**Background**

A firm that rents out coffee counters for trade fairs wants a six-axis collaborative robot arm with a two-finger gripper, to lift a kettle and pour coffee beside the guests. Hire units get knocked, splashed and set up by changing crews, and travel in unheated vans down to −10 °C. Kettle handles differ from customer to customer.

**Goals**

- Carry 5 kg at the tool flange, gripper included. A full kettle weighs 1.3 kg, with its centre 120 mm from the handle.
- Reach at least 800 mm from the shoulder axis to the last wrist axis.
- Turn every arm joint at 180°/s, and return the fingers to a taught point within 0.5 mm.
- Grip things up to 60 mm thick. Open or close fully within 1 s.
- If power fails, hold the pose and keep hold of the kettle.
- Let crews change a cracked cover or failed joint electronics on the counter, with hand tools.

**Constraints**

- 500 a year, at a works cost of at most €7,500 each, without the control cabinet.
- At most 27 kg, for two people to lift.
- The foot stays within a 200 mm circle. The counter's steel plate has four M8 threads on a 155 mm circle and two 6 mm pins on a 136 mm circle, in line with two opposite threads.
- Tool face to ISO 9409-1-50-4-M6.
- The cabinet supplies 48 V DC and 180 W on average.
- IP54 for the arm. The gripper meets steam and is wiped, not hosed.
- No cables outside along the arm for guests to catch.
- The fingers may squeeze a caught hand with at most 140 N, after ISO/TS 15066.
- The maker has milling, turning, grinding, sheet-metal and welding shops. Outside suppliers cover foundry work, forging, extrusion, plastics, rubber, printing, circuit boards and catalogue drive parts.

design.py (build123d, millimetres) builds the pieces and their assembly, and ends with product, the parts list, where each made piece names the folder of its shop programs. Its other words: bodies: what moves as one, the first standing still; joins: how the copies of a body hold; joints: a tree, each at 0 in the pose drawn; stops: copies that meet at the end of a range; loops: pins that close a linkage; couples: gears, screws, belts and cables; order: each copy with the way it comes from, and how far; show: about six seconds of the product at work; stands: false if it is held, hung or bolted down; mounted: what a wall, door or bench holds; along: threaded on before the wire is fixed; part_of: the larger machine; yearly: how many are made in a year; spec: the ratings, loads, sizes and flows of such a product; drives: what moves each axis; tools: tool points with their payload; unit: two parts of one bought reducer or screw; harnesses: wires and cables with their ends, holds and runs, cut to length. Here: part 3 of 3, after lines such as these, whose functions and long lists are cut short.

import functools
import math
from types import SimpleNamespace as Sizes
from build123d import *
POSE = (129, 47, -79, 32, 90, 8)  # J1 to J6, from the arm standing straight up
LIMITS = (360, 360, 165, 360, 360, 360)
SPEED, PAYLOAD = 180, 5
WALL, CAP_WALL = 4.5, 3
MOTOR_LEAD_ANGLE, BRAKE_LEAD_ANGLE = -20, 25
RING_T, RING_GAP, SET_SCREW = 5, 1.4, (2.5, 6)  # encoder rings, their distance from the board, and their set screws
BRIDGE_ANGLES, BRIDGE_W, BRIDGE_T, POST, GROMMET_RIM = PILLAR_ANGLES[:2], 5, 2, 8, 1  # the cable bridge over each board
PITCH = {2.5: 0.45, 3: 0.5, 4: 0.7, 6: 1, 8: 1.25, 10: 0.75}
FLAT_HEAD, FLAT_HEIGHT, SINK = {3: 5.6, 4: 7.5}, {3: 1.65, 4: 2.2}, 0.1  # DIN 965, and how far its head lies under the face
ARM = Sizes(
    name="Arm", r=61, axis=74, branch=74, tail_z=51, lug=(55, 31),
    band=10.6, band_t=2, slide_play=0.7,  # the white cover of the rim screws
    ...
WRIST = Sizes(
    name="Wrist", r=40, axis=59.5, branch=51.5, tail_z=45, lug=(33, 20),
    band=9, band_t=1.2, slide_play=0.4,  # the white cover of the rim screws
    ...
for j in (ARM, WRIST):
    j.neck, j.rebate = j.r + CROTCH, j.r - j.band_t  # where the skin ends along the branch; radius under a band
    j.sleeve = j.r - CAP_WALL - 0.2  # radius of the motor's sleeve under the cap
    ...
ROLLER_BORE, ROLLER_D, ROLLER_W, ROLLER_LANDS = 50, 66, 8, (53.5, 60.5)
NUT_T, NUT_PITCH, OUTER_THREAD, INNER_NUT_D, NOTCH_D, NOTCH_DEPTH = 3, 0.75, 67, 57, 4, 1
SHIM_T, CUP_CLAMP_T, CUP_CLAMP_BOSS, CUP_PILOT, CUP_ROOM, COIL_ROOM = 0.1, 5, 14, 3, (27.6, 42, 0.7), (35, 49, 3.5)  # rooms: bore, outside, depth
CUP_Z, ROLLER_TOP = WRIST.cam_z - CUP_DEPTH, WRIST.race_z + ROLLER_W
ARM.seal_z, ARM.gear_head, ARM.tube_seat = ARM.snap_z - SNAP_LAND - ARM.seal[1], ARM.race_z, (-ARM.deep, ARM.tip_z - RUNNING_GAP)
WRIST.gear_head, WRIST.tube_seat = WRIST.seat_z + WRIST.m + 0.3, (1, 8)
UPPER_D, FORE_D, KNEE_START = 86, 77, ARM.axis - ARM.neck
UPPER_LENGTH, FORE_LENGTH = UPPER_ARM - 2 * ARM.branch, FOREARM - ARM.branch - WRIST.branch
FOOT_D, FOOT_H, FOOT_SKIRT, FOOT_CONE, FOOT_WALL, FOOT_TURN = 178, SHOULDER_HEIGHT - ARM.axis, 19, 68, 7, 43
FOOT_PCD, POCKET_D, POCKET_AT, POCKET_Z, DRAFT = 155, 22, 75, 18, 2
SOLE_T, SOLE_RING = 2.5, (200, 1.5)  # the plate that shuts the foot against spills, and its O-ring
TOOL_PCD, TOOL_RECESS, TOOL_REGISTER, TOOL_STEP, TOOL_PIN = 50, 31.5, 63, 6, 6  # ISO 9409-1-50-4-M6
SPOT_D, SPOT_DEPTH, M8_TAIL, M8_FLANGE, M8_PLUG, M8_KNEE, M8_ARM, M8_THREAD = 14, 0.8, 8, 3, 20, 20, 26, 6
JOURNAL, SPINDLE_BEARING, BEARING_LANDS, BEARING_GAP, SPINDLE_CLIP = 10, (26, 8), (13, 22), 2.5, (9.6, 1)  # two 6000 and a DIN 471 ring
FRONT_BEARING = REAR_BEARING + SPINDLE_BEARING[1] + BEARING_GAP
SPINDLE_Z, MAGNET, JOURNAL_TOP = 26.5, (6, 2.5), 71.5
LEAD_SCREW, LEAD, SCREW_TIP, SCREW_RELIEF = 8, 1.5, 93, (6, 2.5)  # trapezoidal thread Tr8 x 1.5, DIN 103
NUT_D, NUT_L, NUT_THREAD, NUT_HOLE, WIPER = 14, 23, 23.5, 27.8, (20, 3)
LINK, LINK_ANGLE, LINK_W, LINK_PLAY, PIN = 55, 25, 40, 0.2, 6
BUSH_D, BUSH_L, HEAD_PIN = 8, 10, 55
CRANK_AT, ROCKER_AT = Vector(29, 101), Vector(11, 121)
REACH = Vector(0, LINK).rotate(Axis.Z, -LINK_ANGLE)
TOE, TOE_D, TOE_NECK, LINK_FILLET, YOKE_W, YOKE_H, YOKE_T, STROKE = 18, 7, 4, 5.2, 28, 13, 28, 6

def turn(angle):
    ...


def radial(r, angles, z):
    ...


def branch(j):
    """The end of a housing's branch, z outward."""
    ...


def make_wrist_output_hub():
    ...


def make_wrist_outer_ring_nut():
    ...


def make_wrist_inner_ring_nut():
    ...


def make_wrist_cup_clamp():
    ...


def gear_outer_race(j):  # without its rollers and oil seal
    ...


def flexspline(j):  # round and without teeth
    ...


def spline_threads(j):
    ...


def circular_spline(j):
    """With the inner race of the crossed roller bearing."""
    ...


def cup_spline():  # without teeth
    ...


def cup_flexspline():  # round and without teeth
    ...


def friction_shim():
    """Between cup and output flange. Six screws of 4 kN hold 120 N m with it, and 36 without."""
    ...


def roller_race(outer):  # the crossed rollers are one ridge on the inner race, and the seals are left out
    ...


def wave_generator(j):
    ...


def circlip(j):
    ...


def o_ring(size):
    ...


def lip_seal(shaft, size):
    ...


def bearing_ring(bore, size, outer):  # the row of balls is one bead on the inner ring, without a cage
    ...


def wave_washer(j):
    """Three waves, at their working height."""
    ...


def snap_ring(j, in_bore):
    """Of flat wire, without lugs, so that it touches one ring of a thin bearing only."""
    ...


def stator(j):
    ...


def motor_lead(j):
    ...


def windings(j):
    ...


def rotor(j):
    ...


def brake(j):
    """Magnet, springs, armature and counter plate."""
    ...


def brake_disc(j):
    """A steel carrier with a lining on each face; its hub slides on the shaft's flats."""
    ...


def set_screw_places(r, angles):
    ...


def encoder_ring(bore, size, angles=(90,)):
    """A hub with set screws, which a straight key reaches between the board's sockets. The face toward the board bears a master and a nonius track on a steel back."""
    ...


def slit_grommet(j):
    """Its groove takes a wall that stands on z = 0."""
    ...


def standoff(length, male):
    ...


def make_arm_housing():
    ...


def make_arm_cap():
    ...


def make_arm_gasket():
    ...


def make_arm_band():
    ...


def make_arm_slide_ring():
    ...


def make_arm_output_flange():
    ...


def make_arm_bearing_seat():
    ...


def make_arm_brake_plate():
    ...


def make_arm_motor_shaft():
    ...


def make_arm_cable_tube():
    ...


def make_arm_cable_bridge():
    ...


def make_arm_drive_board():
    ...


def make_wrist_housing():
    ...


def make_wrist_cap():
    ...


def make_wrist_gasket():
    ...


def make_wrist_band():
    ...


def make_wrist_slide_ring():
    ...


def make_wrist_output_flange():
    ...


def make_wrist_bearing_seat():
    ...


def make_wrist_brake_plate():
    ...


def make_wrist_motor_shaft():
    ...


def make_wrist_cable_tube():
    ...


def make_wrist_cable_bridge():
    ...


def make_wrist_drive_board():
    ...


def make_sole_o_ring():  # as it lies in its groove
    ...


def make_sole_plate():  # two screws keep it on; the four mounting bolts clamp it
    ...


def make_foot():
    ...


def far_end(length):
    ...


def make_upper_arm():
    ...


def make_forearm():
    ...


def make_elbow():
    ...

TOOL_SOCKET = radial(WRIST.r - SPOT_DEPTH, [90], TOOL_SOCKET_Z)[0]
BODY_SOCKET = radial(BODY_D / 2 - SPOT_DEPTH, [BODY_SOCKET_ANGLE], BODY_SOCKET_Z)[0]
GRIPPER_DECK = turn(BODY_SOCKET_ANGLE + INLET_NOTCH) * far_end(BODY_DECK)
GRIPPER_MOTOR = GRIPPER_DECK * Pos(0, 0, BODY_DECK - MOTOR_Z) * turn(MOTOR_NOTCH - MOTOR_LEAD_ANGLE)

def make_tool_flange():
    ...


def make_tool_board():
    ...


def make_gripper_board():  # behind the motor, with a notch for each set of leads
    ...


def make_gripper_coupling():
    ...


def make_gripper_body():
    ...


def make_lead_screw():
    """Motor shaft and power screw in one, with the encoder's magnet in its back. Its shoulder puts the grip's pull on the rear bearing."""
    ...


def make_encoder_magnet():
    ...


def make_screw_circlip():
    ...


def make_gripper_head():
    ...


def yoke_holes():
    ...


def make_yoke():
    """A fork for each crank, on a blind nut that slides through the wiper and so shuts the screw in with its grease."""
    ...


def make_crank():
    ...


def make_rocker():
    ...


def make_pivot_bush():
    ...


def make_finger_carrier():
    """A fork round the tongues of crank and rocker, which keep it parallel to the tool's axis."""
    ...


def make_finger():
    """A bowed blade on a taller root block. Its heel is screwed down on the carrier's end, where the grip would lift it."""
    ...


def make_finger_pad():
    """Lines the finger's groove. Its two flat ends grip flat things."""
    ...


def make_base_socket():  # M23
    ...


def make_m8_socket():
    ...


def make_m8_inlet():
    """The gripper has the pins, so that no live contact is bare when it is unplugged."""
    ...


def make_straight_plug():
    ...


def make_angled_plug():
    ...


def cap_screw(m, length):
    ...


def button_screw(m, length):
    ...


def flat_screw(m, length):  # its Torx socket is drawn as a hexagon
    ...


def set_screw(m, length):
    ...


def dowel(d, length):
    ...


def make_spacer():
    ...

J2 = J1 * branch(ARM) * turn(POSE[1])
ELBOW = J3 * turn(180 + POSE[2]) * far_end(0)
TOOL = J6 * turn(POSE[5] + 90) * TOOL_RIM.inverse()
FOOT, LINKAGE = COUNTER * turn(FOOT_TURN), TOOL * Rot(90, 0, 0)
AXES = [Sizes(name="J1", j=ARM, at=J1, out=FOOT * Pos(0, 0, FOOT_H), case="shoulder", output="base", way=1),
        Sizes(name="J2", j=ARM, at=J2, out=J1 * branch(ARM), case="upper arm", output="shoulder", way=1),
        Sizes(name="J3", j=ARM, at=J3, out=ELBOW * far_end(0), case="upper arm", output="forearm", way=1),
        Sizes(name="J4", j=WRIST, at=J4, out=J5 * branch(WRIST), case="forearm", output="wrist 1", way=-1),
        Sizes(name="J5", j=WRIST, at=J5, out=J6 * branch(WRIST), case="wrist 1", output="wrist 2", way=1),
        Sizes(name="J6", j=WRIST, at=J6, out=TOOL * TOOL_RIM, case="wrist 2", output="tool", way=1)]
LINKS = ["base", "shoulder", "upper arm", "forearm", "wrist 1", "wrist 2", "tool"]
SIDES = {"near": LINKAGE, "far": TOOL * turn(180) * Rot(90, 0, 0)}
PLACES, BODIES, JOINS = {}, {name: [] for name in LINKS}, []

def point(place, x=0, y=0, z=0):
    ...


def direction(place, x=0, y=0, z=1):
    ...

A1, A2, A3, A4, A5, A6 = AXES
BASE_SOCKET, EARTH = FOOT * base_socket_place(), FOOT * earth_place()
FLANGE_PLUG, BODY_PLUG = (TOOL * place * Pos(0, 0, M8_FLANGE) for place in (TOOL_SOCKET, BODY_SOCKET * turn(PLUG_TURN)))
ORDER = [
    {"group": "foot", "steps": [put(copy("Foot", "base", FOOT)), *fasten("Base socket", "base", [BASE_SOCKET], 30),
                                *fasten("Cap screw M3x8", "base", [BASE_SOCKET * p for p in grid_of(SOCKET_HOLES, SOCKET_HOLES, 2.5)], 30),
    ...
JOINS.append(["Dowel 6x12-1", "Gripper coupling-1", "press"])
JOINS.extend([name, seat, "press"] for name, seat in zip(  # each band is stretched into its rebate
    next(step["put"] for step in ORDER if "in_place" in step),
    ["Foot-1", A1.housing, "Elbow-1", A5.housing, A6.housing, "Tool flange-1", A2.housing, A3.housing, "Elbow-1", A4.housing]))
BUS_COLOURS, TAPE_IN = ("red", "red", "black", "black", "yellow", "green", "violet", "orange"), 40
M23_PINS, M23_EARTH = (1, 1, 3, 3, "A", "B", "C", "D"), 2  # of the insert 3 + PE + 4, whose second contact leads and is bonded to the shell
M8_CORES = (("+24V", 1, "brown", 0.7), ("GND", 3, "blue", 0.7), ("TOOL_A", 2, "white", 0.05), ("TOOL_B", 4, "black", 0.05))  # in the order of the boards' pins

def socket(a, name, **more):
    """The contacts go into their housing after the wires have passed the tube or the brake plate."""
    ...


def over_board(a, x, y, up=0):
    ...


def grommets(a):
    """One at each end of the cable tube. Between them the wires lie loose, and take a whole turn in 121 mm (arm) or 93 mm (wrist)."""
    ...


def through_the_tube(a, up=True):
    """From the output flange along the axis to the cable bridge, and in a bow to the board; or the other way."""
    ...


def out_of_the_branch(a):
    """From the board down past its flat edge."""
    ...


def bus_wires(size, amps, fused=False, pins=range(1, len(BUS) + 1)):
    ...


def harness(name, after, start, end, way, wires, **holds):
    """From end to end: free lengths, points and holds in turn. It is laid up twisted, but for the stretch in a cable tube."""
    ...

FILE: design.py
def leads(on, place, by="lead"):
    return {"on": on, "by": by, "at": point(place), "out": direction(place), "row": direction(place, 0, 1, 0)}


def taped(link, after, start, d, z):
    """Cloth tape on the wall of a link, a finger's length inside its end."""
    return {"by": "tape", "on": link, "at": point(start, d / 2 - WALL - 2.3, 0, z), "along": direction(start), "after": after}


def motor_wires(j, amps):
    wires = [[net, f"from.{k}", f"to.{j.motor_pins[net]}", f"AWG{14 if j is ARM else 20} PTFE {colour}", amps] for k, (net, colour) in enumerate(zip("UVW", ("red", "white", "black")), 1)]
    for k, (net, colour) in enumerate((("NTC", "yellow"), ("GND", "blue")), 1):
        wires.append([net, f"from.{3 + k}", f"thermistor.{k}" if j is ARM else f"to.{j.motor_pins[net]}", f"AWG26 PTFE {colour}", 0.01])
    return wires


def motor_leads(a):
    """Up past the board's flat edge, and into a plug that lies on the board."""
    j, (amps, length) = a.j, (15.2, 72) if a.j is ARM else (3, 46)
    ends = {"from": leads(a.windings, a.at * motor_lead(j)), "to": socket(a, "motor", out=direction(a.at, 1, 0, 0))}
    runs = [["from", length, point(a.at, j.board_flat + j.r / 8, 0.8 * j.sockets["motor"][1], j.board_z - 3), "to"]]
    if j is ARM:
        x, y, _ = j.sockets["thermistor"]
        ends["thermistor"] = socket(a, "thermistor")
        runs.append(["from", 60, point(a.at, j.board_flat + 3, y, j.board_z), over_board(a, x + 5, y, -9), "thermistor"])
    return {"name": a.name + " motor leads", "after": a.clamp, "ends": ends, "runs": runs, "wires": motor_wires(j, amps)}


def brake_leads(a):
    j, (x, y, _) = a.j, a.j.sockets["brake"]
    return harness(a.name + " brake leads", a.clamp, leads(a.brake, a.at * radial(j.brake_d / 2, [BRAKE_LEAD_ANGLE], j.brake_z + 5)[0]), socket(a, "brake"),
                   [65 if j is ARM else 45, point(a.at, j.board_flat + 6, y - 2, j.board_z), over_board(a, x + 5, y, -4)],
                   [["+48V_COIL", "from.1", "to.1", "AWG26 PTFE orange", 0.2], ["BRAKE", "from.2", "to.2", "AWG26 PTFE grey", 0.2]])


def foot_plug(side, **more):
    """One half of the plug pair where J1 parts from the foot. It hangs high in the foot, on a lead that is taped to the wall."""
    return {"by": "Mini-Fit 2x4", "body": "base", "at": point(FOOT, 0, -30, FOOT_CONE - 6), "out": direction(FOOT, side, 0, 0), "row": direction(FOOT, 0, 1, 0), **more}


def base_harness():
    bus = harness("Base socket leads", "Button screw M4x8-1", leads("Base socket-1", BASE_SOCKET * far_end(-10) * turn(90), "solder"), foot_plug(-1, mates="Base bus.from"),
                  [100, point(FOOT, -25, 30, 55), "wall", 62], bus_wires(22, 5, pins=M23_PINS),
                  wall={"by": "tape", "on": "Foot-1", "at": point(FOOT, -51, 0, FOOT_CONE), "along": direction(FOOT, 0, -1, 0)})
    bus["ends"]["earth"] = {"on": "Button screw M4x8-1", "by": "ring M4", "at": point(EARTH), "out": direction(FOOT, 0, -1, 0), "row": direction(EARTH)}
    bus["runs"].append(["from", 75, point(FOOT, 8, 30, 18), "earth"])
    bus["wires"].append(["PE", f"from.{M23_EARTH}", "earth.1", "1 mm2 green-yellow"])
    return bus


def wrist_harness(name, a, b, amps):
    return harness(name, a.clamp, socket(a, "tube"), socket(b, "branch", after="@" + b.name),
                   [*through_the_tube(a, False), 70, *out_of_the_branch(b)[::-1]], bus_wires(26, amps, True), **grommets(a))


def small_socket(board, ref, **more):
    return {"board": board + " board-1", "ref": ref, **more}


def m8_leads(rail):
    return [[rail if k == 1 else net, f"from.{pin}", f"to.{k}", f"AWG24 PTFE {colour}", amps] for k, (net, pin, colour, amps) in enumerate(M8_CORES, 1)]


CABLE_LOOP = [(0, 82, -12), (4, 97, 18), (20, 80, 50), (44, 36, 70), (56, -8, 80), (44, -40, 76)]  # over the flange and down the near side
HARNESSES = [
    base_harness(),
    harness("Base bus", A1.clamp, foot_plug(1, mates="Base socket leads.to"), socket(A1, "tube"),
            [140, point(FOOT, 42, -5, 48), point(FOOT, 18, 12, 42), *through_the_tube(A1)], bus_wires(22, 5), **grommets(A1)),
    harness("Shoulder bus", A2.clamp, socket(A1, "branch", after="@J2"), socket(A2, "tube"), [105, *out_of_the_branch(A1), *through_the_tube(A2)], bus_wires(22, 4), **grommets(A2)),
    harness("Upper arm bus", "@upper arm", socket(A2, "branch"), socket(A3, "branch", after="@J3"), [130, out_of_the_branch(A2)[0], "lower", 200, "upper", 165, *out_of_the_branch(A3)[1::-1]],
            bus_wires(22, 3), lower=taped("Upper arm-1", "@upper arm", J2 * branch(ARM), UPPER_D, TAPE_IN),
            upper=taped("Upper arm-1", "@upper arm", J2 * branch(ARM), UPPER_D, UPPER_LENGTH - TAPE_IN)),
    harness("Forearm bus", A3.clamp, socket(A3, "tube"), socket(A4, "branch", after="@J4"),
            [*through_the_tube(A3, False), 140, point(ELBOW, 0, 0, ARM.axis), point(ELBOW, 18, 0, ARM.axis + 44),
             "elbow", 280, point(ELBOW * branch(ARM), 38, 0, -5), point(ELBOW * branch(ARM), 26, 0, 40), "upper", 120, *out_of_the_branch(A4)[1::-1]],
            bus_wires(22, 2, True), **grommets(A3), elbow=taped("Elbow-1", "@elbow", ELBOW * branch(ARM), 2 * ARM.r - 1, -30),
            upper=taped("Forearm-1", "@forearm", ELBOW * branch(ARM), FORE_D, FORE_LENGTH - TAPE_IN)),
    wrist_harness("Wrist 1 bus", A4, A5, 1.5), wrist_harness("Wrist 2 bus", A5, A6, 1),
    harness("Tool bus", A6.clamp, socket(A6, "tube"), small_socket("Tool", "J1"), [*through_the_tube(A6, False), 56, point(TOOL, 14, 3, -24), point(TOOL, 18, -8, -25)],
            bus_wires(26, 0.5, True)[:6], **grommets(A6)),
    *[leads_of(a) for a in AXES for leads_of in (motor_leads, brake_leads)],
    harness("Tool socket leads", "M8 socket-1", leads("M8 socket-1", TOOL * TOOL_SOCKET * far_end(-M8_TAIL)), small_socket("Tool", "J2", fitted_in_place=True), [26], m8_leads("+24V_TOOL")),
    harness("Gripper socket leads", "Gripper board-1", leads("M8 inlet-1", TOOL * BODY_SOCKET * far_end(-M8_TAIL)), small_socket("Gripper", "J1", fitted_in_place=True),
            [30, point(TOOL * GRIPPER_DECK, -3, 16, 8)], m8_leads("+24V")),
    {"name": "Gripper motor leads", "after": "Gripper board-1",
     "ends": {"from": leads("Wrist windings-4", TOOL * GRIPPER_MOTOR * motor_lead(WRIST)), "to": small_socket("Gripper", "J2", out=direction(TOOL * GRIPPER_DECK, 1, 0, 0))},
     "runs": [["from", 28, "to"]], "wires": motor_wires(WRIST, 4)},
    {"name": "Gripper cable",
     "ends": {"from": {"on": "M8 socket-1", "drawn": "Straight plug-1", "by": "M8 4", "at": point(FLANGE_PLUG, z=M8_PLUG), "out": direction(FLANGE_PLUG)},
              "to": {"on": "M8 inlet-1", "drawn": "Angled plug-1", "by": "M8 4", "at": point(BODY_PLUG, 0, M8_ARM, M8_KNEE), "out": direction(BODY_PLUG, 0, 1, 0)}},
     "runs": [["from", 284, *[point(TOOL, *p) for p in CABLE_LOOP], "to"]],
     "cables": [{"kind": "4x0.14 screened grey cable", "d": 4.2, "from": "from", "to": "to", "cores": [[net, str(pin), str(pin), colour, amps] for net, pin, colour, amps in M8_CORES]}]}]

# ---------------------------------------------------------------- the list of pieces
WHITE, BAR, SHEET, CARBON_STEEL, SCREW_STEEL = "#f1f1ea", "aluminium 6061-T6", "aluminium 5052-H32", "steel C45", "stainless steel 303"
CAST = "aluminium A356"  # heat treated to T6 between casting and machining, outside this shop


def made(name, material, finish):
    return {name: {"folder": name.lower().replace(" ", "_"), "material": material, "finish": finish}}


def bought(name, what, material, finish, grams, **more):
    return {name: {"bought": what, "material": material, "finish": finish, "grams": grams, **more}}


def thread(male, d, z0, z1, place=Pos(), pitch=None):
    return {"male": male, "d": d, "pitch": pitch or PITCH[d], "from": point(place, z=z0), "to": point(place, z=z1)}


def gear_pieces():
    ratings = lambda j: f"100 to 1, {j.rated} N m rated, {j.peak} N m peak, solid wave generator bored {j.nose}"
    hat = f"strain wave reducer, hollow hat type {ARM.size} with crossed roller bearing, {ARM.gear_d} across, {ratings(ARM)}"
    cup = f"strain wave reducer, cup component set {WRIST.size}, {ratings(WRIST)}"
    rollers = f"crossed roller bearing RA5008UU, {ROLLER_BORE} x {ROLLER_D} x {ROLLER_W}, sealed, static 7.19 kN"
    return {**bought("Arm gear outer race", hat, "bearing steel", "grey steel", 470), **bought("Arm flexspline", hat, "alloy steel", "bright steel", 110),
            **bought("Arm circular spline", hat, "alloy steel", "blackened steel", 600, threads=[thread(False, ARM.m, 0, 2.2 * ARM.m, p) for p in spline_threads(ARM)]),
            **bought("Arm wave generator", hat, "alloy steel", "bright steel", 130), "Arm seat O-ring": {"bought": "ORING {}x{}".format(*ARM.hat_ring)},
            **bought("Arm shaft seal", "rotary lip seal {} x {} x {}".format(ARM.shaft, *ARM.seal), "rubber NBR", "black rubber", 11),
            **bought("Wrist circular spline", cup, "cast iron", "grey steel", 75), **bought("Wrist flexspline", cup, "alloy steel", "bright steel", 30),
            **bought("Wrist wave generator", cup, "bearing steel", "bright steel", 45),
            **bought("Wrist gear outer race", rollers, "bearing steel", "ground steel", 42), **bought("Wrist gear inner race", rollers, "bearing steel", "ground steel", 38),
            **bought("Wrist friction shim", f"diamond friction shim {SHIM_T} thick, for the boss of a cup of size {WRIST.size}", "steel", "nickel", 0.3),
            **{name: entry for piece in ("output hub", "cup clamp", "outer ring nut", "inner ring nut") for name, entry in made("Wrist " + piece, CARBON_STEEL, "blackened steel").items()}}

def joint_pieces(j):
    n, by_size = j.name + " ", lambda arm, wrist: arm if j is ARM else wrist
    motor = f"frameless torque motor {j.motor_d} x {j.stack}, bore {j.rotor_bore}, 48 V, " + by_size("1.9 N m at 16.4 A, 3150 rpm", "0.42 N m at 4.4 A, 3800 rpm") + ", with thermistor"
    holding = f"spring-applied hollow brake {j.brake_d} x {j.brake_h}, 48 V, " + by_size("2 N m, 8 W", "0.4 N m, 6 W")
    balls = f"thin section ball bearing {by_size(6806, 6704)}, {j.shaft} x {j.bearing[0]} x {j.bearing[1]}, " + by_size("shielded", "2RS contact seals")
    small_balls = f"thin section ball bearing {by_size(6703, 6700)}, {j.tube} x {j.tube_bearing[0]} x {j.tube_bearing[1]}"
    nonius = lambda name, bore, size, angles, grams: bought(
        n + name, f"magnetic nonius encoder ring {size.d}, bore {bore}, {size.pairs} and {size.pairs - 1} pole pairs, poles of {size.pole} for {size.chip}, absolute",
        "aluminium with a magnetic face", "dark grey plastic", grams, threads=[thread(False, SET_SCREW[0], 0, (bore - size.d) / 2, p) for p in set_screw_places(size.d / 2, angles)])
    wave = f"wave spring washer {j.wave.d} x {j.wave.bore} x {j.wave.t}, {j.wave.newtons} N at {j.wave.high} high, {j.wave.free} when free"
    return {**made(n + "housing", CAST, WHITE + " paint"), **made(n + "cap", "PC-ABS", WHITE + " plastic"), **made(n + "gasket", "foam", WHITE + " plastic"),
            **made(n + "band", "silicone", WHITE + " plastic"), **made(n + "slide ring", "acetal (POM)", "#8c9088 plastic"),
            **made(n + "cable bridge", SHEET, "aluminium"), **made(n + "output flange", BAR, "aluminium"), **made(n + "bearing seat", BAR, "aluminium"),
            **made(n + "brake plate", BAR, "aluminium"), **made(n + "motor shaft", "alloy steel 42CrMo4", "ground steel"), **made(n + "cable tube", "stainless steel 304", "ground steel"),
            **made(n + "drive board", "FR4", "green plastic"),
            **bought(n + "stator", motor, "laminated silicon steel", "steel", by_size(228, 69)), **bought(n + "windings", motor, "copper, potted", "copper", by_size(168, 43)),
            **bought(n + "rotor", motor, "steel ring with neodymium magnets", "nickel", by_size(156, 49)),
            **bought(n + "brake", holding, "steel", "blackened steel", by_size(310, 68)), **bought(n + "brake disc", holding, "steel with friction linings", "brown plastic", by_size(26, 6)),
            **bought(n + "bearing outer ring", balls, "bearing steel", "ground steel", by_size(14, 3.3)), **bought(n + "bearing inner ring", balls, "bearing steel", "ground steel", by_size(12, 2.7)),
            **bought(n + "tube bearing outer ring", small_balls, "bearing steel", "ground steel", by_size(2.2, 1.1)),
            **bought(n + "tube bearing inner ring", small_balls, "bearing steel", "ground steel", by_size(1.8, 0.8)),
            **bought(n + "wave washer", wave, "spring steel", "bright steel", by_size(1.6, 0.4), flexible=True),
            **bought(n + "shaft snap ring", f"flat wire snap ring SW {j.shaft} x {j.snap_t}, for a shaft", "spring steel", "blackened steel", by_size(2.6, 1.1), flexible=True),
            **bought(n + "bore snap ring", f"flat wire snap ring SB {j.bearing[0]} x {j.snap_t}, for a bore", "spring steel", "blackened steel", by_size(3.3, 1.3), flexible=True),
            **bought(n + "circlip", f"external circlip DIN 471 {j.nose} x {j.clip[1]}", "spring steel", "blackened steel", by_size(3.3, 1.3), flexible=True),
            **bought(n + "nose seal", f"rotary lip seal {j.tube} x {j.nose_seal[0]} x {j.nose_seal[1]}", "rubber NBR", "black rubber", by_size(1.3, 0.6)),
            n + "flange O-ring": {"bought": "ORING {}x{}".format(*j.o_ring)},
            **nonius("motor encoder ring", j.nose, j.motor_ring, [90], by_size(32, 12)), **nonius("output encoder ring", j.tube_end, j.output_ring, j.set_angles, by_size(13, 11)),
            **bought(n + "grommet", f"slit strain relief grommet, hole {j.grommet}, wall {BRIDGE_T}, cable {j.bundle}", "rubber NBR", "black rubber", by_size(0.5, 0.2)),
            **bought(n + "pillar", f"hexagon standoff M3 x {j.pillar}, male end 8", "brass", "nickel", by_size(6, 4), threads=[thread(True, 3, 0, -8), thread(False, 3, j.pillar, j.pillar - 7)])}


def fastener(name):
    """The entry and the shape of a screw or dowel, from its name. Screws without a locking patch, and the pillars, go in with threadlocker."""
    kind, size = name.rsplit(" ", 1)
    m, length = (float(v) for v in size.lstrip("M").split("x"))
    if kind == "Flat screw":
        threads = [thread(True, m, -FLAT_HEIGHT[m], -length)]
        return bought(name, f"countersunk Torx screw DIN 965 {size}, class 10.9, with locking patch", "steel", "zinc steel", round(m * m * length / 160, 1), threads=threads)[name], functools.partial(flat_screw, m, length)
    if name == "Button screw M3x8":  # wet threadlocker would crack the caps' PC-ABS
        threads = [thread(True, m, 0, -length)]
        return bought(name, f"button head screw ISO 7380 {size}, with locking patch", "steel", "blackened steel", round(m * m * length / 160, 1), threads=threads)[name], functools.partial(button_screw, m, length)
    if kind == "Dowel" and m == PIN:  # the gripper stands in the kettle's steam
        return bought(name, f"stainless dowel pin {size}, A2, m6", "stainless steel 304", "ground steel", round(m * m * length / 160, 1))[name], functools.partial(dowel, m, length)
    standard, shape = {"Cap screw": ("ISO4762", cap_screw), "Set screw": ("ISO4026", set_screw), "Button screw": ("ISO7380", button_screw), "Dowel": ("ISO2338", dowel)}[kind]
    return {"bought": f"{standard} {size}"}, functools.partial(shape, m, length)


SCREW_BEARING = "deep groove ball bearing 6000-2Z, {} x {} x {}, static 1.96 kN".format(JOURNAL, *SPINDLE_BEARING)
PIECES = {
    **made("Foot", CAST, WHITE + " paint"), **made("Upper arm", CAST, WHITE + " paint"), **made("Elbow", CAST, WHITE + " paint"), **made("Forearm", CAST, WHITE + " paint"),
    **made("Sole plate", SHEET, "aluminium"), **bought("Sole O-ring", "O-ring {} x {}, 70 Shore A".format(*SOLE_RING), "rubber NBR", "black rubber", 1.4),
    **joint_pieces(ARM), **joint_pieces(WRIST), **gear_pieces(),
    **made("Tool flange", BAR, "#cfdde6 anodised"), **made("Tool board", "FR4", "green plastic"), **made("Gripper board", "FR4", "green plastic"),
    **made("Gripper coupling", BAR, "#16233f anodised"), **made("Gripper body", BAR, "#16233f anodised"), **made("Gripper head", BAR, "#2a2d33 anodised"),
    **made("Lead screw", SCREW_STEEL, "bright steel"), **made("Yoke", "phosphor bronze", "bronze"),
    **made("Crank", BAR, "#16233f anodised"), **made("Rocker", BAR, "#2a2d33 anodised"), **made("Finger carrier", BAR, "#2a2d33 anodised"),
    **made("Finger", "PA12", "#e4eeea plastic"), **made("Finger pad", "rubber EPDM", "#d8dcd8 plastic"),
    **bought("Screw bearing outer ring", SCREW_BEARING, "bearing steel", "ground steel", 12), **bought("Screw bearing inner ring", SCREW_BEARING, "bearing steel", "ground steel", 7),
    **bought("Screw circlip", f"external circlip DIN 471 {JOURNAL} x {SPINDLE_CLIP[1]}", "spring steel", "blackened steel", 0.4, flexible=True),
    **bought("Encoder magnet", "neodymium disc magnet {} x {}, magnetised across its diameter".format(*MAGNET), "neodymium", "nickel", 0.5),
    **bought("Wiper", "rod wiper seal {} x {} x {}".format(NUT_D, *WIPER), "rubber NBR", "black rubber", 0.6),
    **bought("Pivot bush", f"dry-running polymer plain bush {PIN} x {BUSH_D} x {BUSH_L}", "PA6-GF30", "dark grey plastic", 0.5),
    **bought("Post", f"hexagon standoff M3 x {POST}, male end 6", "brass", "nickel", 1.8, threads=[thread(True, 3, 0, -6), thread(False, 3, POST, POST - 5)]),
    **bought("Base socket", "circular panel connector M23, 8 pins (3 + PE + 4), square flange, 28 A and 7 A", "zinc, nickel plated", "nickel", 45),
    **bought("M8 socket", "circular panel connector M8 A, female, 4 poles with leads, 30 V, 3 A", "brass, nickel plated", "nickel", 6, threads=[thread(True, 10, 0, -M8_TAIL), thread(False, 8, M8_FLANGE, -4, pitch=1)]),
    **bought("M8 inlet", "circular panel connector M8 A, male, 4 pins with leads, 30 V, 3 A", "brass, nickel plated", "nickel", 7,
             threads=[thread(True, 10, 0, -M8_TAIL), thread(True, 8, M8_FLANGE, M8_FLANGE + M8_THREAD, pitch=1)]),
    **bought("Straight plug", "moulded cable plug M8 A, male, 4 pins, straight, 30 V, 3 A", "PUR", "black plastic", 5, threads=[thread(True, 8, 0, -M8_THREAD, pitch=1)]),
    **bought("Angled plug", "moulded cable plug M8 A, female, 4 poles, angled, 30 V, 3 A", "PUR", "#0b6f94 plastic", 7, threads=[thread(False, 8, 0, M8_THREAD + 1, pitch=1)]),
    **bought("Spacer", "spacer sleeve 3.2 x 6 x 2", "PA6", "white plastic", 0.1),
    **{name: fastener(name)[0] for name in PLACES if name.startswith(("Cap screw", "Button screw", "Flat screw", "Set screw", "Dowel"))}}
PIECES["Cap screw M8x25"].update(hosted=True, finish="zinc steel")  # they go into the counter
PIECES["Wrist bearing seat"]["threads"] = [thread(False, OUTER_THREAD, WRIST.race_z - NUT_T, WRIST.race_z + NUT_PITCH, pitch=NUT_PITCH)]
PIECES["Wrist outer ring nut"]["threads"] = [thread(True, OUTER_THREAD, 0, NUT_T, pitch=NUT_PITCH)]
PIECES["Wrist output hub"]["threads"] = [thread(True, ROLLER_BORE, ROLLER_TOP + NUT_T, ROLLER_TOP - NUT_PITCH, pitch=NUT_PITCH)]
PIECES["Wrist inner ring nut"]["threads"] = [thread(False, ROLLER_BORE, 0, NUT_T, pitch=NUT_PITCH)]
PIECES["Lead screw"]["threads"] = [thread(True, LEAD_SCREW, SCREW_TIP, JOURNAL_TOP + SCREW_RELIEF[1], pitch=LEAD)]
PIECES["Yoke"]["threads"] = [thread(False, LEAD_SCREW, 0, -NUT_THREAD, yoke_holes()[0][0], LEAD)]


def copies(name, shape=None):
    shape = fastener(name)[1]() if shape is None else shape
    return [place * shape for place in PLACES[name]]


if __name__ == "__main__":
    assembly = Compound(children=[
        *copies("Foot", make_foot()),  # Foot
        *copies("Sole plate", make_sole_plate()),  # Sole plate
        *copies("Sole O-ring", make_sole_o_ring()),  # Sole O-ring
        *copies("Upper arm", make_upper_arm()),  # Upper arm
        *copies("Elbow", make_elbow()),  # Elbow
        *copies("Forearm", make_forearm()),  # Forearm
        *copies("Arm housing", make_arm_housing()),  # Arm housing
        *copies("Arm cap", make_arm_cap()),  # Arm cap
        *copies("Arm gasket", make_arm_gasket()),  # Arm gasket
        *copies("Arm band", make_arm_band()),  # Arm band
        *copies("Arm slide ring", make_arm_slide_ring()),  # Arm slide ring
        *copies("Arm output flange", make_arm_output_flange()),  # Arm output flange
        *copies("Arm bearing seat", make_arm_bearing_seat()),  # Arm bearing seat
        *copies("Arm brake plate", make_arm_brake_plate()),  # Arm brake plate
        *copies("Arm motor shaft", make_arm_motor_shaft()),  # Arm motor shaft
        *copies("Arm cable tube", make_arm_cable_tube()),  # Arm cable tube
        *copies("Arm cable bridge", make_arm_cable_bridge()),  # Arm cable bridge
        *copies("Arm drive board", make_arm_drive_board()),  # Arm drive board
        *copies("Arm gear outer race", gear_outer_race(ARM)),  # Arm gear outer race
        *copies("Arm flexspline", flexspline(ARM)),  # Arm flexspline
        *copies("Arm circular spline", circular_spline(ARM)),  # Arm circular spline
        *copies("Arm wave generator", wave_generator(ARM)),  # Arm wave generator
        *copies("Arm stator", stator(ARM)),  # Arm stator
        *copies("Arm windings", windings(ARM)),  # Arm windings
        *copies("Arm rotor", rotor(ARM)),  # Arm rotor
        *copies("Arm brake", brake(ARM)),  # Arm brake
        *copies("Arm brake disc", brake_disc(ARM)),  # Arm brake disc
        *copies("Arm bearing outer ring", bearing_ring(ARM.shaft, ARM.bearing, True)),  # Arm bearing outer ring
        *copies("Arm bearing inner ring", bearing_ring(ARM.shaft, ARM.bearing, False)),  # Arm bearing inner ring
        *copies("Arm tube bearing outer ring", bearing_ring(ARM.tube, ARM.tube_bearing, True)),  # Arm tube bearing outer ring
        *copies("Arm tube bearing inner ring", bearing_ring(ARM.tube, ARM.tube_bearing, False)),  # Arm tube bearing inner ring
        *copies("Arm wave washer", wave_washer(ARM)),  # Arm wave washer
        *copies("Arm circlip", circlip(ARM)),  # Arm circlip
        *copies("Arm shaft snap ring", snap_ring(ARM, False)),  # Arm shaft snap ring
        *copies("Arm bore snap ring", snap_ring(ARM, True)),  # Arm bore snap ring
        *copies("Arm shaft seal", lip_seal(ARM.shaft, ARM.seal)),  # Arm shaft seal
        *copies("Arm nose seal", lip_seal(ARM.tube, ARM.nose_seal)),  # Arm nose seal
        *copies("Arm flange O-ring", o_ring(ARM.o_ring)),  # Arm flange O-ring
        *copies("Arm seat O-ring", o_ring(ARM.hat_ring)),  # Arm seat O-ring
        *copies("Arm motor encoder ring", encoder_ring(ARM.nose, ARM.motor_ring)),  # Arm motor encoder ring
        *copies("Arm output encoder ring", encoder_ring(ARM.tube_end, ARM.output_ring, ARM.set_angles)),  # Arm output encoder ring
        *copies("Arm grommet", slit_grommet(ARM)),  # Arm grommet
        *copies("Arm pillar", standoff(ARM.pillar, 8)),  # Arm pillar
        *copies("Wrist housing", make_wrist_housing()),  # Wrist housing
        *copies("Wrist cap", make_wrist_cap()),  # Wrist cap
        *copies("Wrist gasket", make_wrist_gasket()),  # Wrist gasket
        *copies("Wrist band", make_wrist_band()),  # Wrist band
        *copies("Wrist slide ring", make_wrist_slide_ring()),  # Wrist slide ring
        *copies("Wrist output flange", make_wrist_output_flange()),  # Wrist output flange
        *copies("Wrist bearing seat", make_wrist_bearing_seat()),  # Wrist bearing seat
        *copies("Wrist brake plate", make_wrist_brake_plate()),  # Wrist brake plate
        *copies("Wrist motor shaft", make_wrist_motor_shaft()),  # Wrist motor shaft
        *copies("Wrist cable tube", make_wrist_cable_tube()),  # Wrist cable tube
        *copies("Wrist cable bridge", make_wrist_cable_bridge()),  # Wrist cable bridge
        *copies("Wrist drive board", make_wrist_drive_board()),  # Wrist drive board
        *copies("Wrist output hub", make_wrist_output_hub()),  # Wrist output hub
        *copies("Wrist cup clamp", make_wrist_cup_clamp()),  # Wrist cup clamp
        *copies("Wrist outer ring nut", make_wrist_outer_ring_nut()),  # Wrist outer ring nut
        *copies("Wrist inner ring nut", make_wrist_inner_ring_nut()),  # Wrist inner ring nut
        *copies("Wrist gear outer race", roller_race(True)),  # Wrist gear outer race
        *copies("Wrist gear inner race", roller_race(False)),  # Wrist gear inner race
        *copies("Wrist friction shim", friction_shim()),  # Wrist friction shim
        *copies("Wrist flexspline", cup_flexspline()),  # Wrist flexspline
        *copies("Wrist circular spline", cup_spline()),  # Wrist circular spline
        *copies("Wrist wave generator", wave_generator(WRIST)),  # Wrist wave generator
        *copies("Wrist stator", stator(WRIST)),  # Wrist stator
        *copies("Wrist windings", windings(WRIST)),  # Wrist windings
        *copies("Wrist rotor", rotor(WRIST)),  # Wrist rotor
        *copies("Wrist brake", brake(WRIST)),  # Wrist brake
        *copies("Wrist brake disc", brake_disc(WRIST)),  # Wrist brake disc
        *copies("Wrist bearing outer ring", bearing_ring(WRIST.shaft, WRIST.bearing, True)),  # Wrist bearing outer ring
        *copies("Wrist bearing inner ring", bearing_ring(WRIST.shaft, WRIST.bearing, False)),  # Wrist bearing inner ring
        *copies("Wrist tube bearing outer ring", bearing_ring(WRIST.tube, WRIST.tube_bearing, True)),  # Wrist tube bearing outer ring
        *copies("Wrist tube bearing inner ring", bearing_ring(WRIST.tube, WRIST.tube_bearing, False)),  # Wrist tube bearing inner ring
        *copies("Wrist wave washer", wave_washer(WRIST)),  # Wrist wave washer
        *copies("Wrist circlip", circlip(WRIST)),  # Wrist circlip
        *copies("Wrist shaft snap ring", snap_ring(WRIST, False)),  # Wrist shaft snap ring
        *copies("Wrist bore snap ring", snap_ring(WRIST, True)),  # Wrist bore snap ring
        *copies("Wrist nose seal", lip_seal(WRIST.tube, WRIST.nose_seal)),  # Wrist nose seal
        *copies("Wrist flange O-ring", o_ring(WRIST.o_ring)),  # Wrist flange O-ring
        *copies("Wrist motor encoder ring", encoder_ring(WRIST.nose, WRIST.motor_ring)),  # Wrist motor encoder ring
        *copies("Wrist output encoder ring", encoder_ring(WRIST.tube_end, WRIST.output_ring, WRIST.set_angles)),  # Wrist output encoder ring
        *copies("Wrist grommet", slit_grommet(WRIST)),  # Wrist grommet
        *copies("Wrist pillar", standoff(WRIST.pillar, 8)),  # Wrist pillar
        *copies("Tool flange", make_tool_flange()),  # Tool flange
        *copies("Tool board", make_tool_board()),  # Tool board
        *copies("Gripper board", make_gripper_board()),  # Gripper board
        *copies("Gripper coupling", make_gripper_coupling()),  # Gripper coupling
        *copies("Gripper body", make_gripper_body()),  # Gripper body
        *copies("Gripper head", make_gripper_head()),  # Gripper head
        *copies("Yoke", make_yoke()),  # Yoke
        *copies("Crank", make_crank()),  # Crank
        *copies("Rocker", make_rocker()),  # Rocker
        *copies("Finger carrier", make_finger_carrier()),  # Finger carrier
        *copies("Finger", make_finger()),  # Finger
        *copies("Finger pad", make_finger_pad()),  # Finger pad
        *copies("Lead screw", make_lead_screw()),  # Lead screw
        *copies("Screw bearing outer ring", bearing_ring(JOURNAL, SPINDLE_BEARING, True)),  # Screw bearing outer ring
        *copies("Screw bearing inner ring", bearing_ring(JOURNAL, SPINDLE_BEARING, False)),  # Screw bearing inner ring
        *copies("Screw circlip", make_screw_circlip()),  # Screw circlip
        *copies("Encoder magnet", make_encoder_magnet()),  # Encoder magnet
        *copies("Base socket", make_base_socket()),  # Base socket
        *copies("M8 socket", make_m8_socket()),  # M8 socket
        *copies("M8 inlet", make_m8_inlet()),  # M8 inlet
        *copies("Straight plug", make_straight_plug()),  # Straight plug
        *copies("Angled plug", make_angled_plug()),  # Angled plug
        *copies("Spacer", make_spacer()),  # Spacer
        *copies("Post", standoff(POST, 6)),  # Post
        *copies("Pivot bush", make_pivot_bush()),  # Pivot bush
        *copies("Wiper", lip_seal(NUT_D, WIPER)),  # Wiper
        *copies("Cap screw M2.5x12"),  # Cap screw M2.5x12
        *copies("Cap screw M3x6"),  # Cap screw M3x6
        *copies("Cap screw M3x8"),  # Cap screw M3x8
        *copies("Cap screw M3x10"),  # Cap screw M3x10
        *copies("Cap screw M3x12"),  # Cap screw M3x12
        *copies("Cap screw M3x16"),  # Cap screw M3x16
        *copies("Cap screw M4x12"),  # Cap screw M4x12
        *copies("Cap screw M4x20"),  # Cap screw M4x20
        *copies("Cap screw M4x35"),  # Cap screw M4x35
        *copies("Cap screw M6x10"),  # Cap screw M6x10
        *copies("Cap screw M8x25"),  # Cap screw M8x25
        *copies("Button screw M3x6"),  # Button screw M3x6
        *copies("Button screw M3x8"),  # Button screw M3x8
        *copies("Button screw M4x8"),  # Button screw M4x8
        *copies("Flat screw M3x8"),  # Flat screw M3x8
        *copies("Flat screw M4x12"),  # Flat screw M4x12
        *copies("Set screw M2.5x6"),  # Set screw M2.5x6
        *copies("Dowel 3x6"),  # Dowel 3x6
        *copies("Dowel 4x10"),  # Dowel 4x10
        *copies("Dowel 6x12"),  # Dowel 6x12
        *copies("Dowel 6x40"),  # Dowel 6x40
        *copies("Dowel 6x55"),  # Dowel 6x55
    ])


def hinge(name, on, moves, place, way=1, **more):
    return {"name": name, "type": "hinge", "on": on, "moves": moves, "at": point(place), "axis": direction(place, z=way), **more}


DRIVE_TORQUES = {"Arm": {"rated": ARM.rated, "peak": ARM.peak}, "Wrist": {"rated": 20, "peak": 40}}
GRIP_TURNS, GRIP_TORQUE = 360 * STROKE / LEAD, 0.38
product = {
    "name": "Barista collaborative robot arm",
    "yearly": 500,
    "pieces": PIECES, "bodies": BODIES, "joins": JOINS, "order": ORDER, "harnesses": HARNESSES,
    "joints": [*[hinge(a.name, LINKS[k], LINKS[k + 1], a.at * Pos(0, 0, a.j.race_z), a.way, range=[-LIMITS[k] - POSE[k], LIMITS[k] - POSE[k]]) for k, a in enumerate(AXES)],
               *[hinge(a.name + " rotor", a.case, a.name + " rotor", a.at * Pos(0, 0, a.j.stack_z)) for a in AXES],
               hinge("grip", "tool", "lead screw", TOOL * Pos(0, 0, FRONT_BEARING), range=[-GRIP_TURNS, GRIP_TURNS]),
               {"name": "yoke", "type": "slide", "on": "tool", "moves": "yoke", "at": point(LINKAGE, y=CRANK_AT.Y), "axis": direction(TOOL), "range": [-STROKE, STROKE]},
               *[joint for side, at in SIDES.items() for joint in (hinge(side + " crank", "tool", side + " crank", at * Pos(CRANK_AT)),
                                                                   hinge(side + " rocker", "tool", side + " rocker", at * Pos(ROCKER_AT)),
                                                                   hinge(side + " finger", side + " crank", side + " finger", at * Pos(CRANK_AT + REACH)))]],
    "couples": [*[{"follows": a.name + " rotor", "drive": a.name, "ratio": a.j.ratio * a.way * (1 if a.case == LINKS[k] else -1), "between": [a.cam, a.geared], "unit": True} for k, a in enumerate(AXES)],
                {"follows": "yoke", "drive": "grip", "ratio": -STROKE / GRIP_TURNS, "between": ["Yoke-1", "Lead screw-1"]}],
    "loops": [loop for side, at in SIDES.items() for loop in (
        {"between": ["yoke", side + " crank"], "type": "slot", "at": point(at, CRANK_AT.X - TOE, CRANK_AT.Y), "axis": direction(at), "along": direction(at, 1, 0, 0)},
        {"between": [side + " rocker", side + " finger"], "at": point(at * Pos(ROCKER_AT + REACH)), "axis": direction(at)})],
    "stops": [{"joint": "yoke", "at": -STROKE, "between": ["Yoke-1", "Gripper head-1"]}, {"joint": "yoke", "at": STROKE, "between": ["Yoke-1", "Rocker-1"]}],
    # J1 to J3 are rated as their gears, for full life at 2000 rpm; the wrists under theirs, by the drive's limit of 3 A (6 A for a moment).
    # With 5 kg in all, 3.4 of them at the finger tips, the worst poses ask up to 125 N m of J2, 56 of J3, 17 of J4 and 15 of J5.
    # So J2 stretched out is over its full-life rating, as in other arms of this class, whose barrel takes no larger hat-type gear than size 25.
    # It stays under that gear's limit for the mean load, 140 N m, and under the 134 that the motor gives without end at 70% efficiency.
    # The brakes hold 202 and 40 N m: more than these loads, and less than the gears' peaks.
    # The lead screw locks itself (lead angle 3.8 degrees), so the grip holds without current. At a friction of 0.15 it pulls the yoke with 475 N, and each finger presses with 86.
    # The gripper board caps the current at 4 A, so its rated torque is also its peak: at a friction of 0.6 the pads then hold 103 N. The kettle's handle lies in the fingers' grooves, which keep it from turning by a margin too thin for hot coffee, until a longer groove is worked out.
    "drives": [*[{"joint": a.name, "by": [a.stator, a.rotor], **DRIVE_TORQUES[a.j.name], "speed": SPEED, "brake": True} for a in AXES],
               {"joint": "grip", "by": ["Wrist stator-4", "Wrist rotor-4"], "rated": GRIP_TORQUE, "peak": GRIP_TORQUE, "speed": 3600, "brake": False}],
    "tools": [{"on": "Tool flange-1", "at": point(TOOL), "payload_kg": PAYLOAD}],
    "show": [{"move": {"J1": -35, "J2": -75, "J3": -20, "J4": 95, "J5": 20, "grip": -GRIP_TURNS}, "seconds": 1.5},
             {"move": {"grip": GRIP_TURNS}, "seconds": 1.3},
             {"move": {"J1": 25, "J2": -40, "J3": -12, "J4": 52, "J5": -25}, "seconds": 1.2},
             {"move": {"J6": 55}, "seconds": 0.8},
             {"move": {"J1": 30, "J2": -45, "J3": -6, "J4": 51, "J5": -20}, "seconds": 0.5},
             {"move": {"J1": 20, "J5": -30}, "seconds": 0.5},
             {"move": {"J1": 0, "J2": 0, "J3": 0, "J4": 0, "J5": 0, "J6": 0}, "seconds": 1.2}],
    "stands": False, "mounted": ["Foot-1"], "part_of": "coffee counter",  # by four M8 screws, on the counter's two pins
    "spec": {"grams": 24200, "volts": 48, "watts": 180, "ip": 54,  # arm about 23 kg, and an estimate for the gripper; IP54 is the arm's alone
             "work": [{"drive": "grip", "by": "motor", "out": "yoke", "travel": 2 * STROKE, "newtons": 450, "rated": 1000 * GRIP_TORQUE}],
             "mates": [["Tool flange-1", f"PCD {TOOL_PCD}"], ["Foot-1", f"PCD {FOOT_PCD}"]]},
}
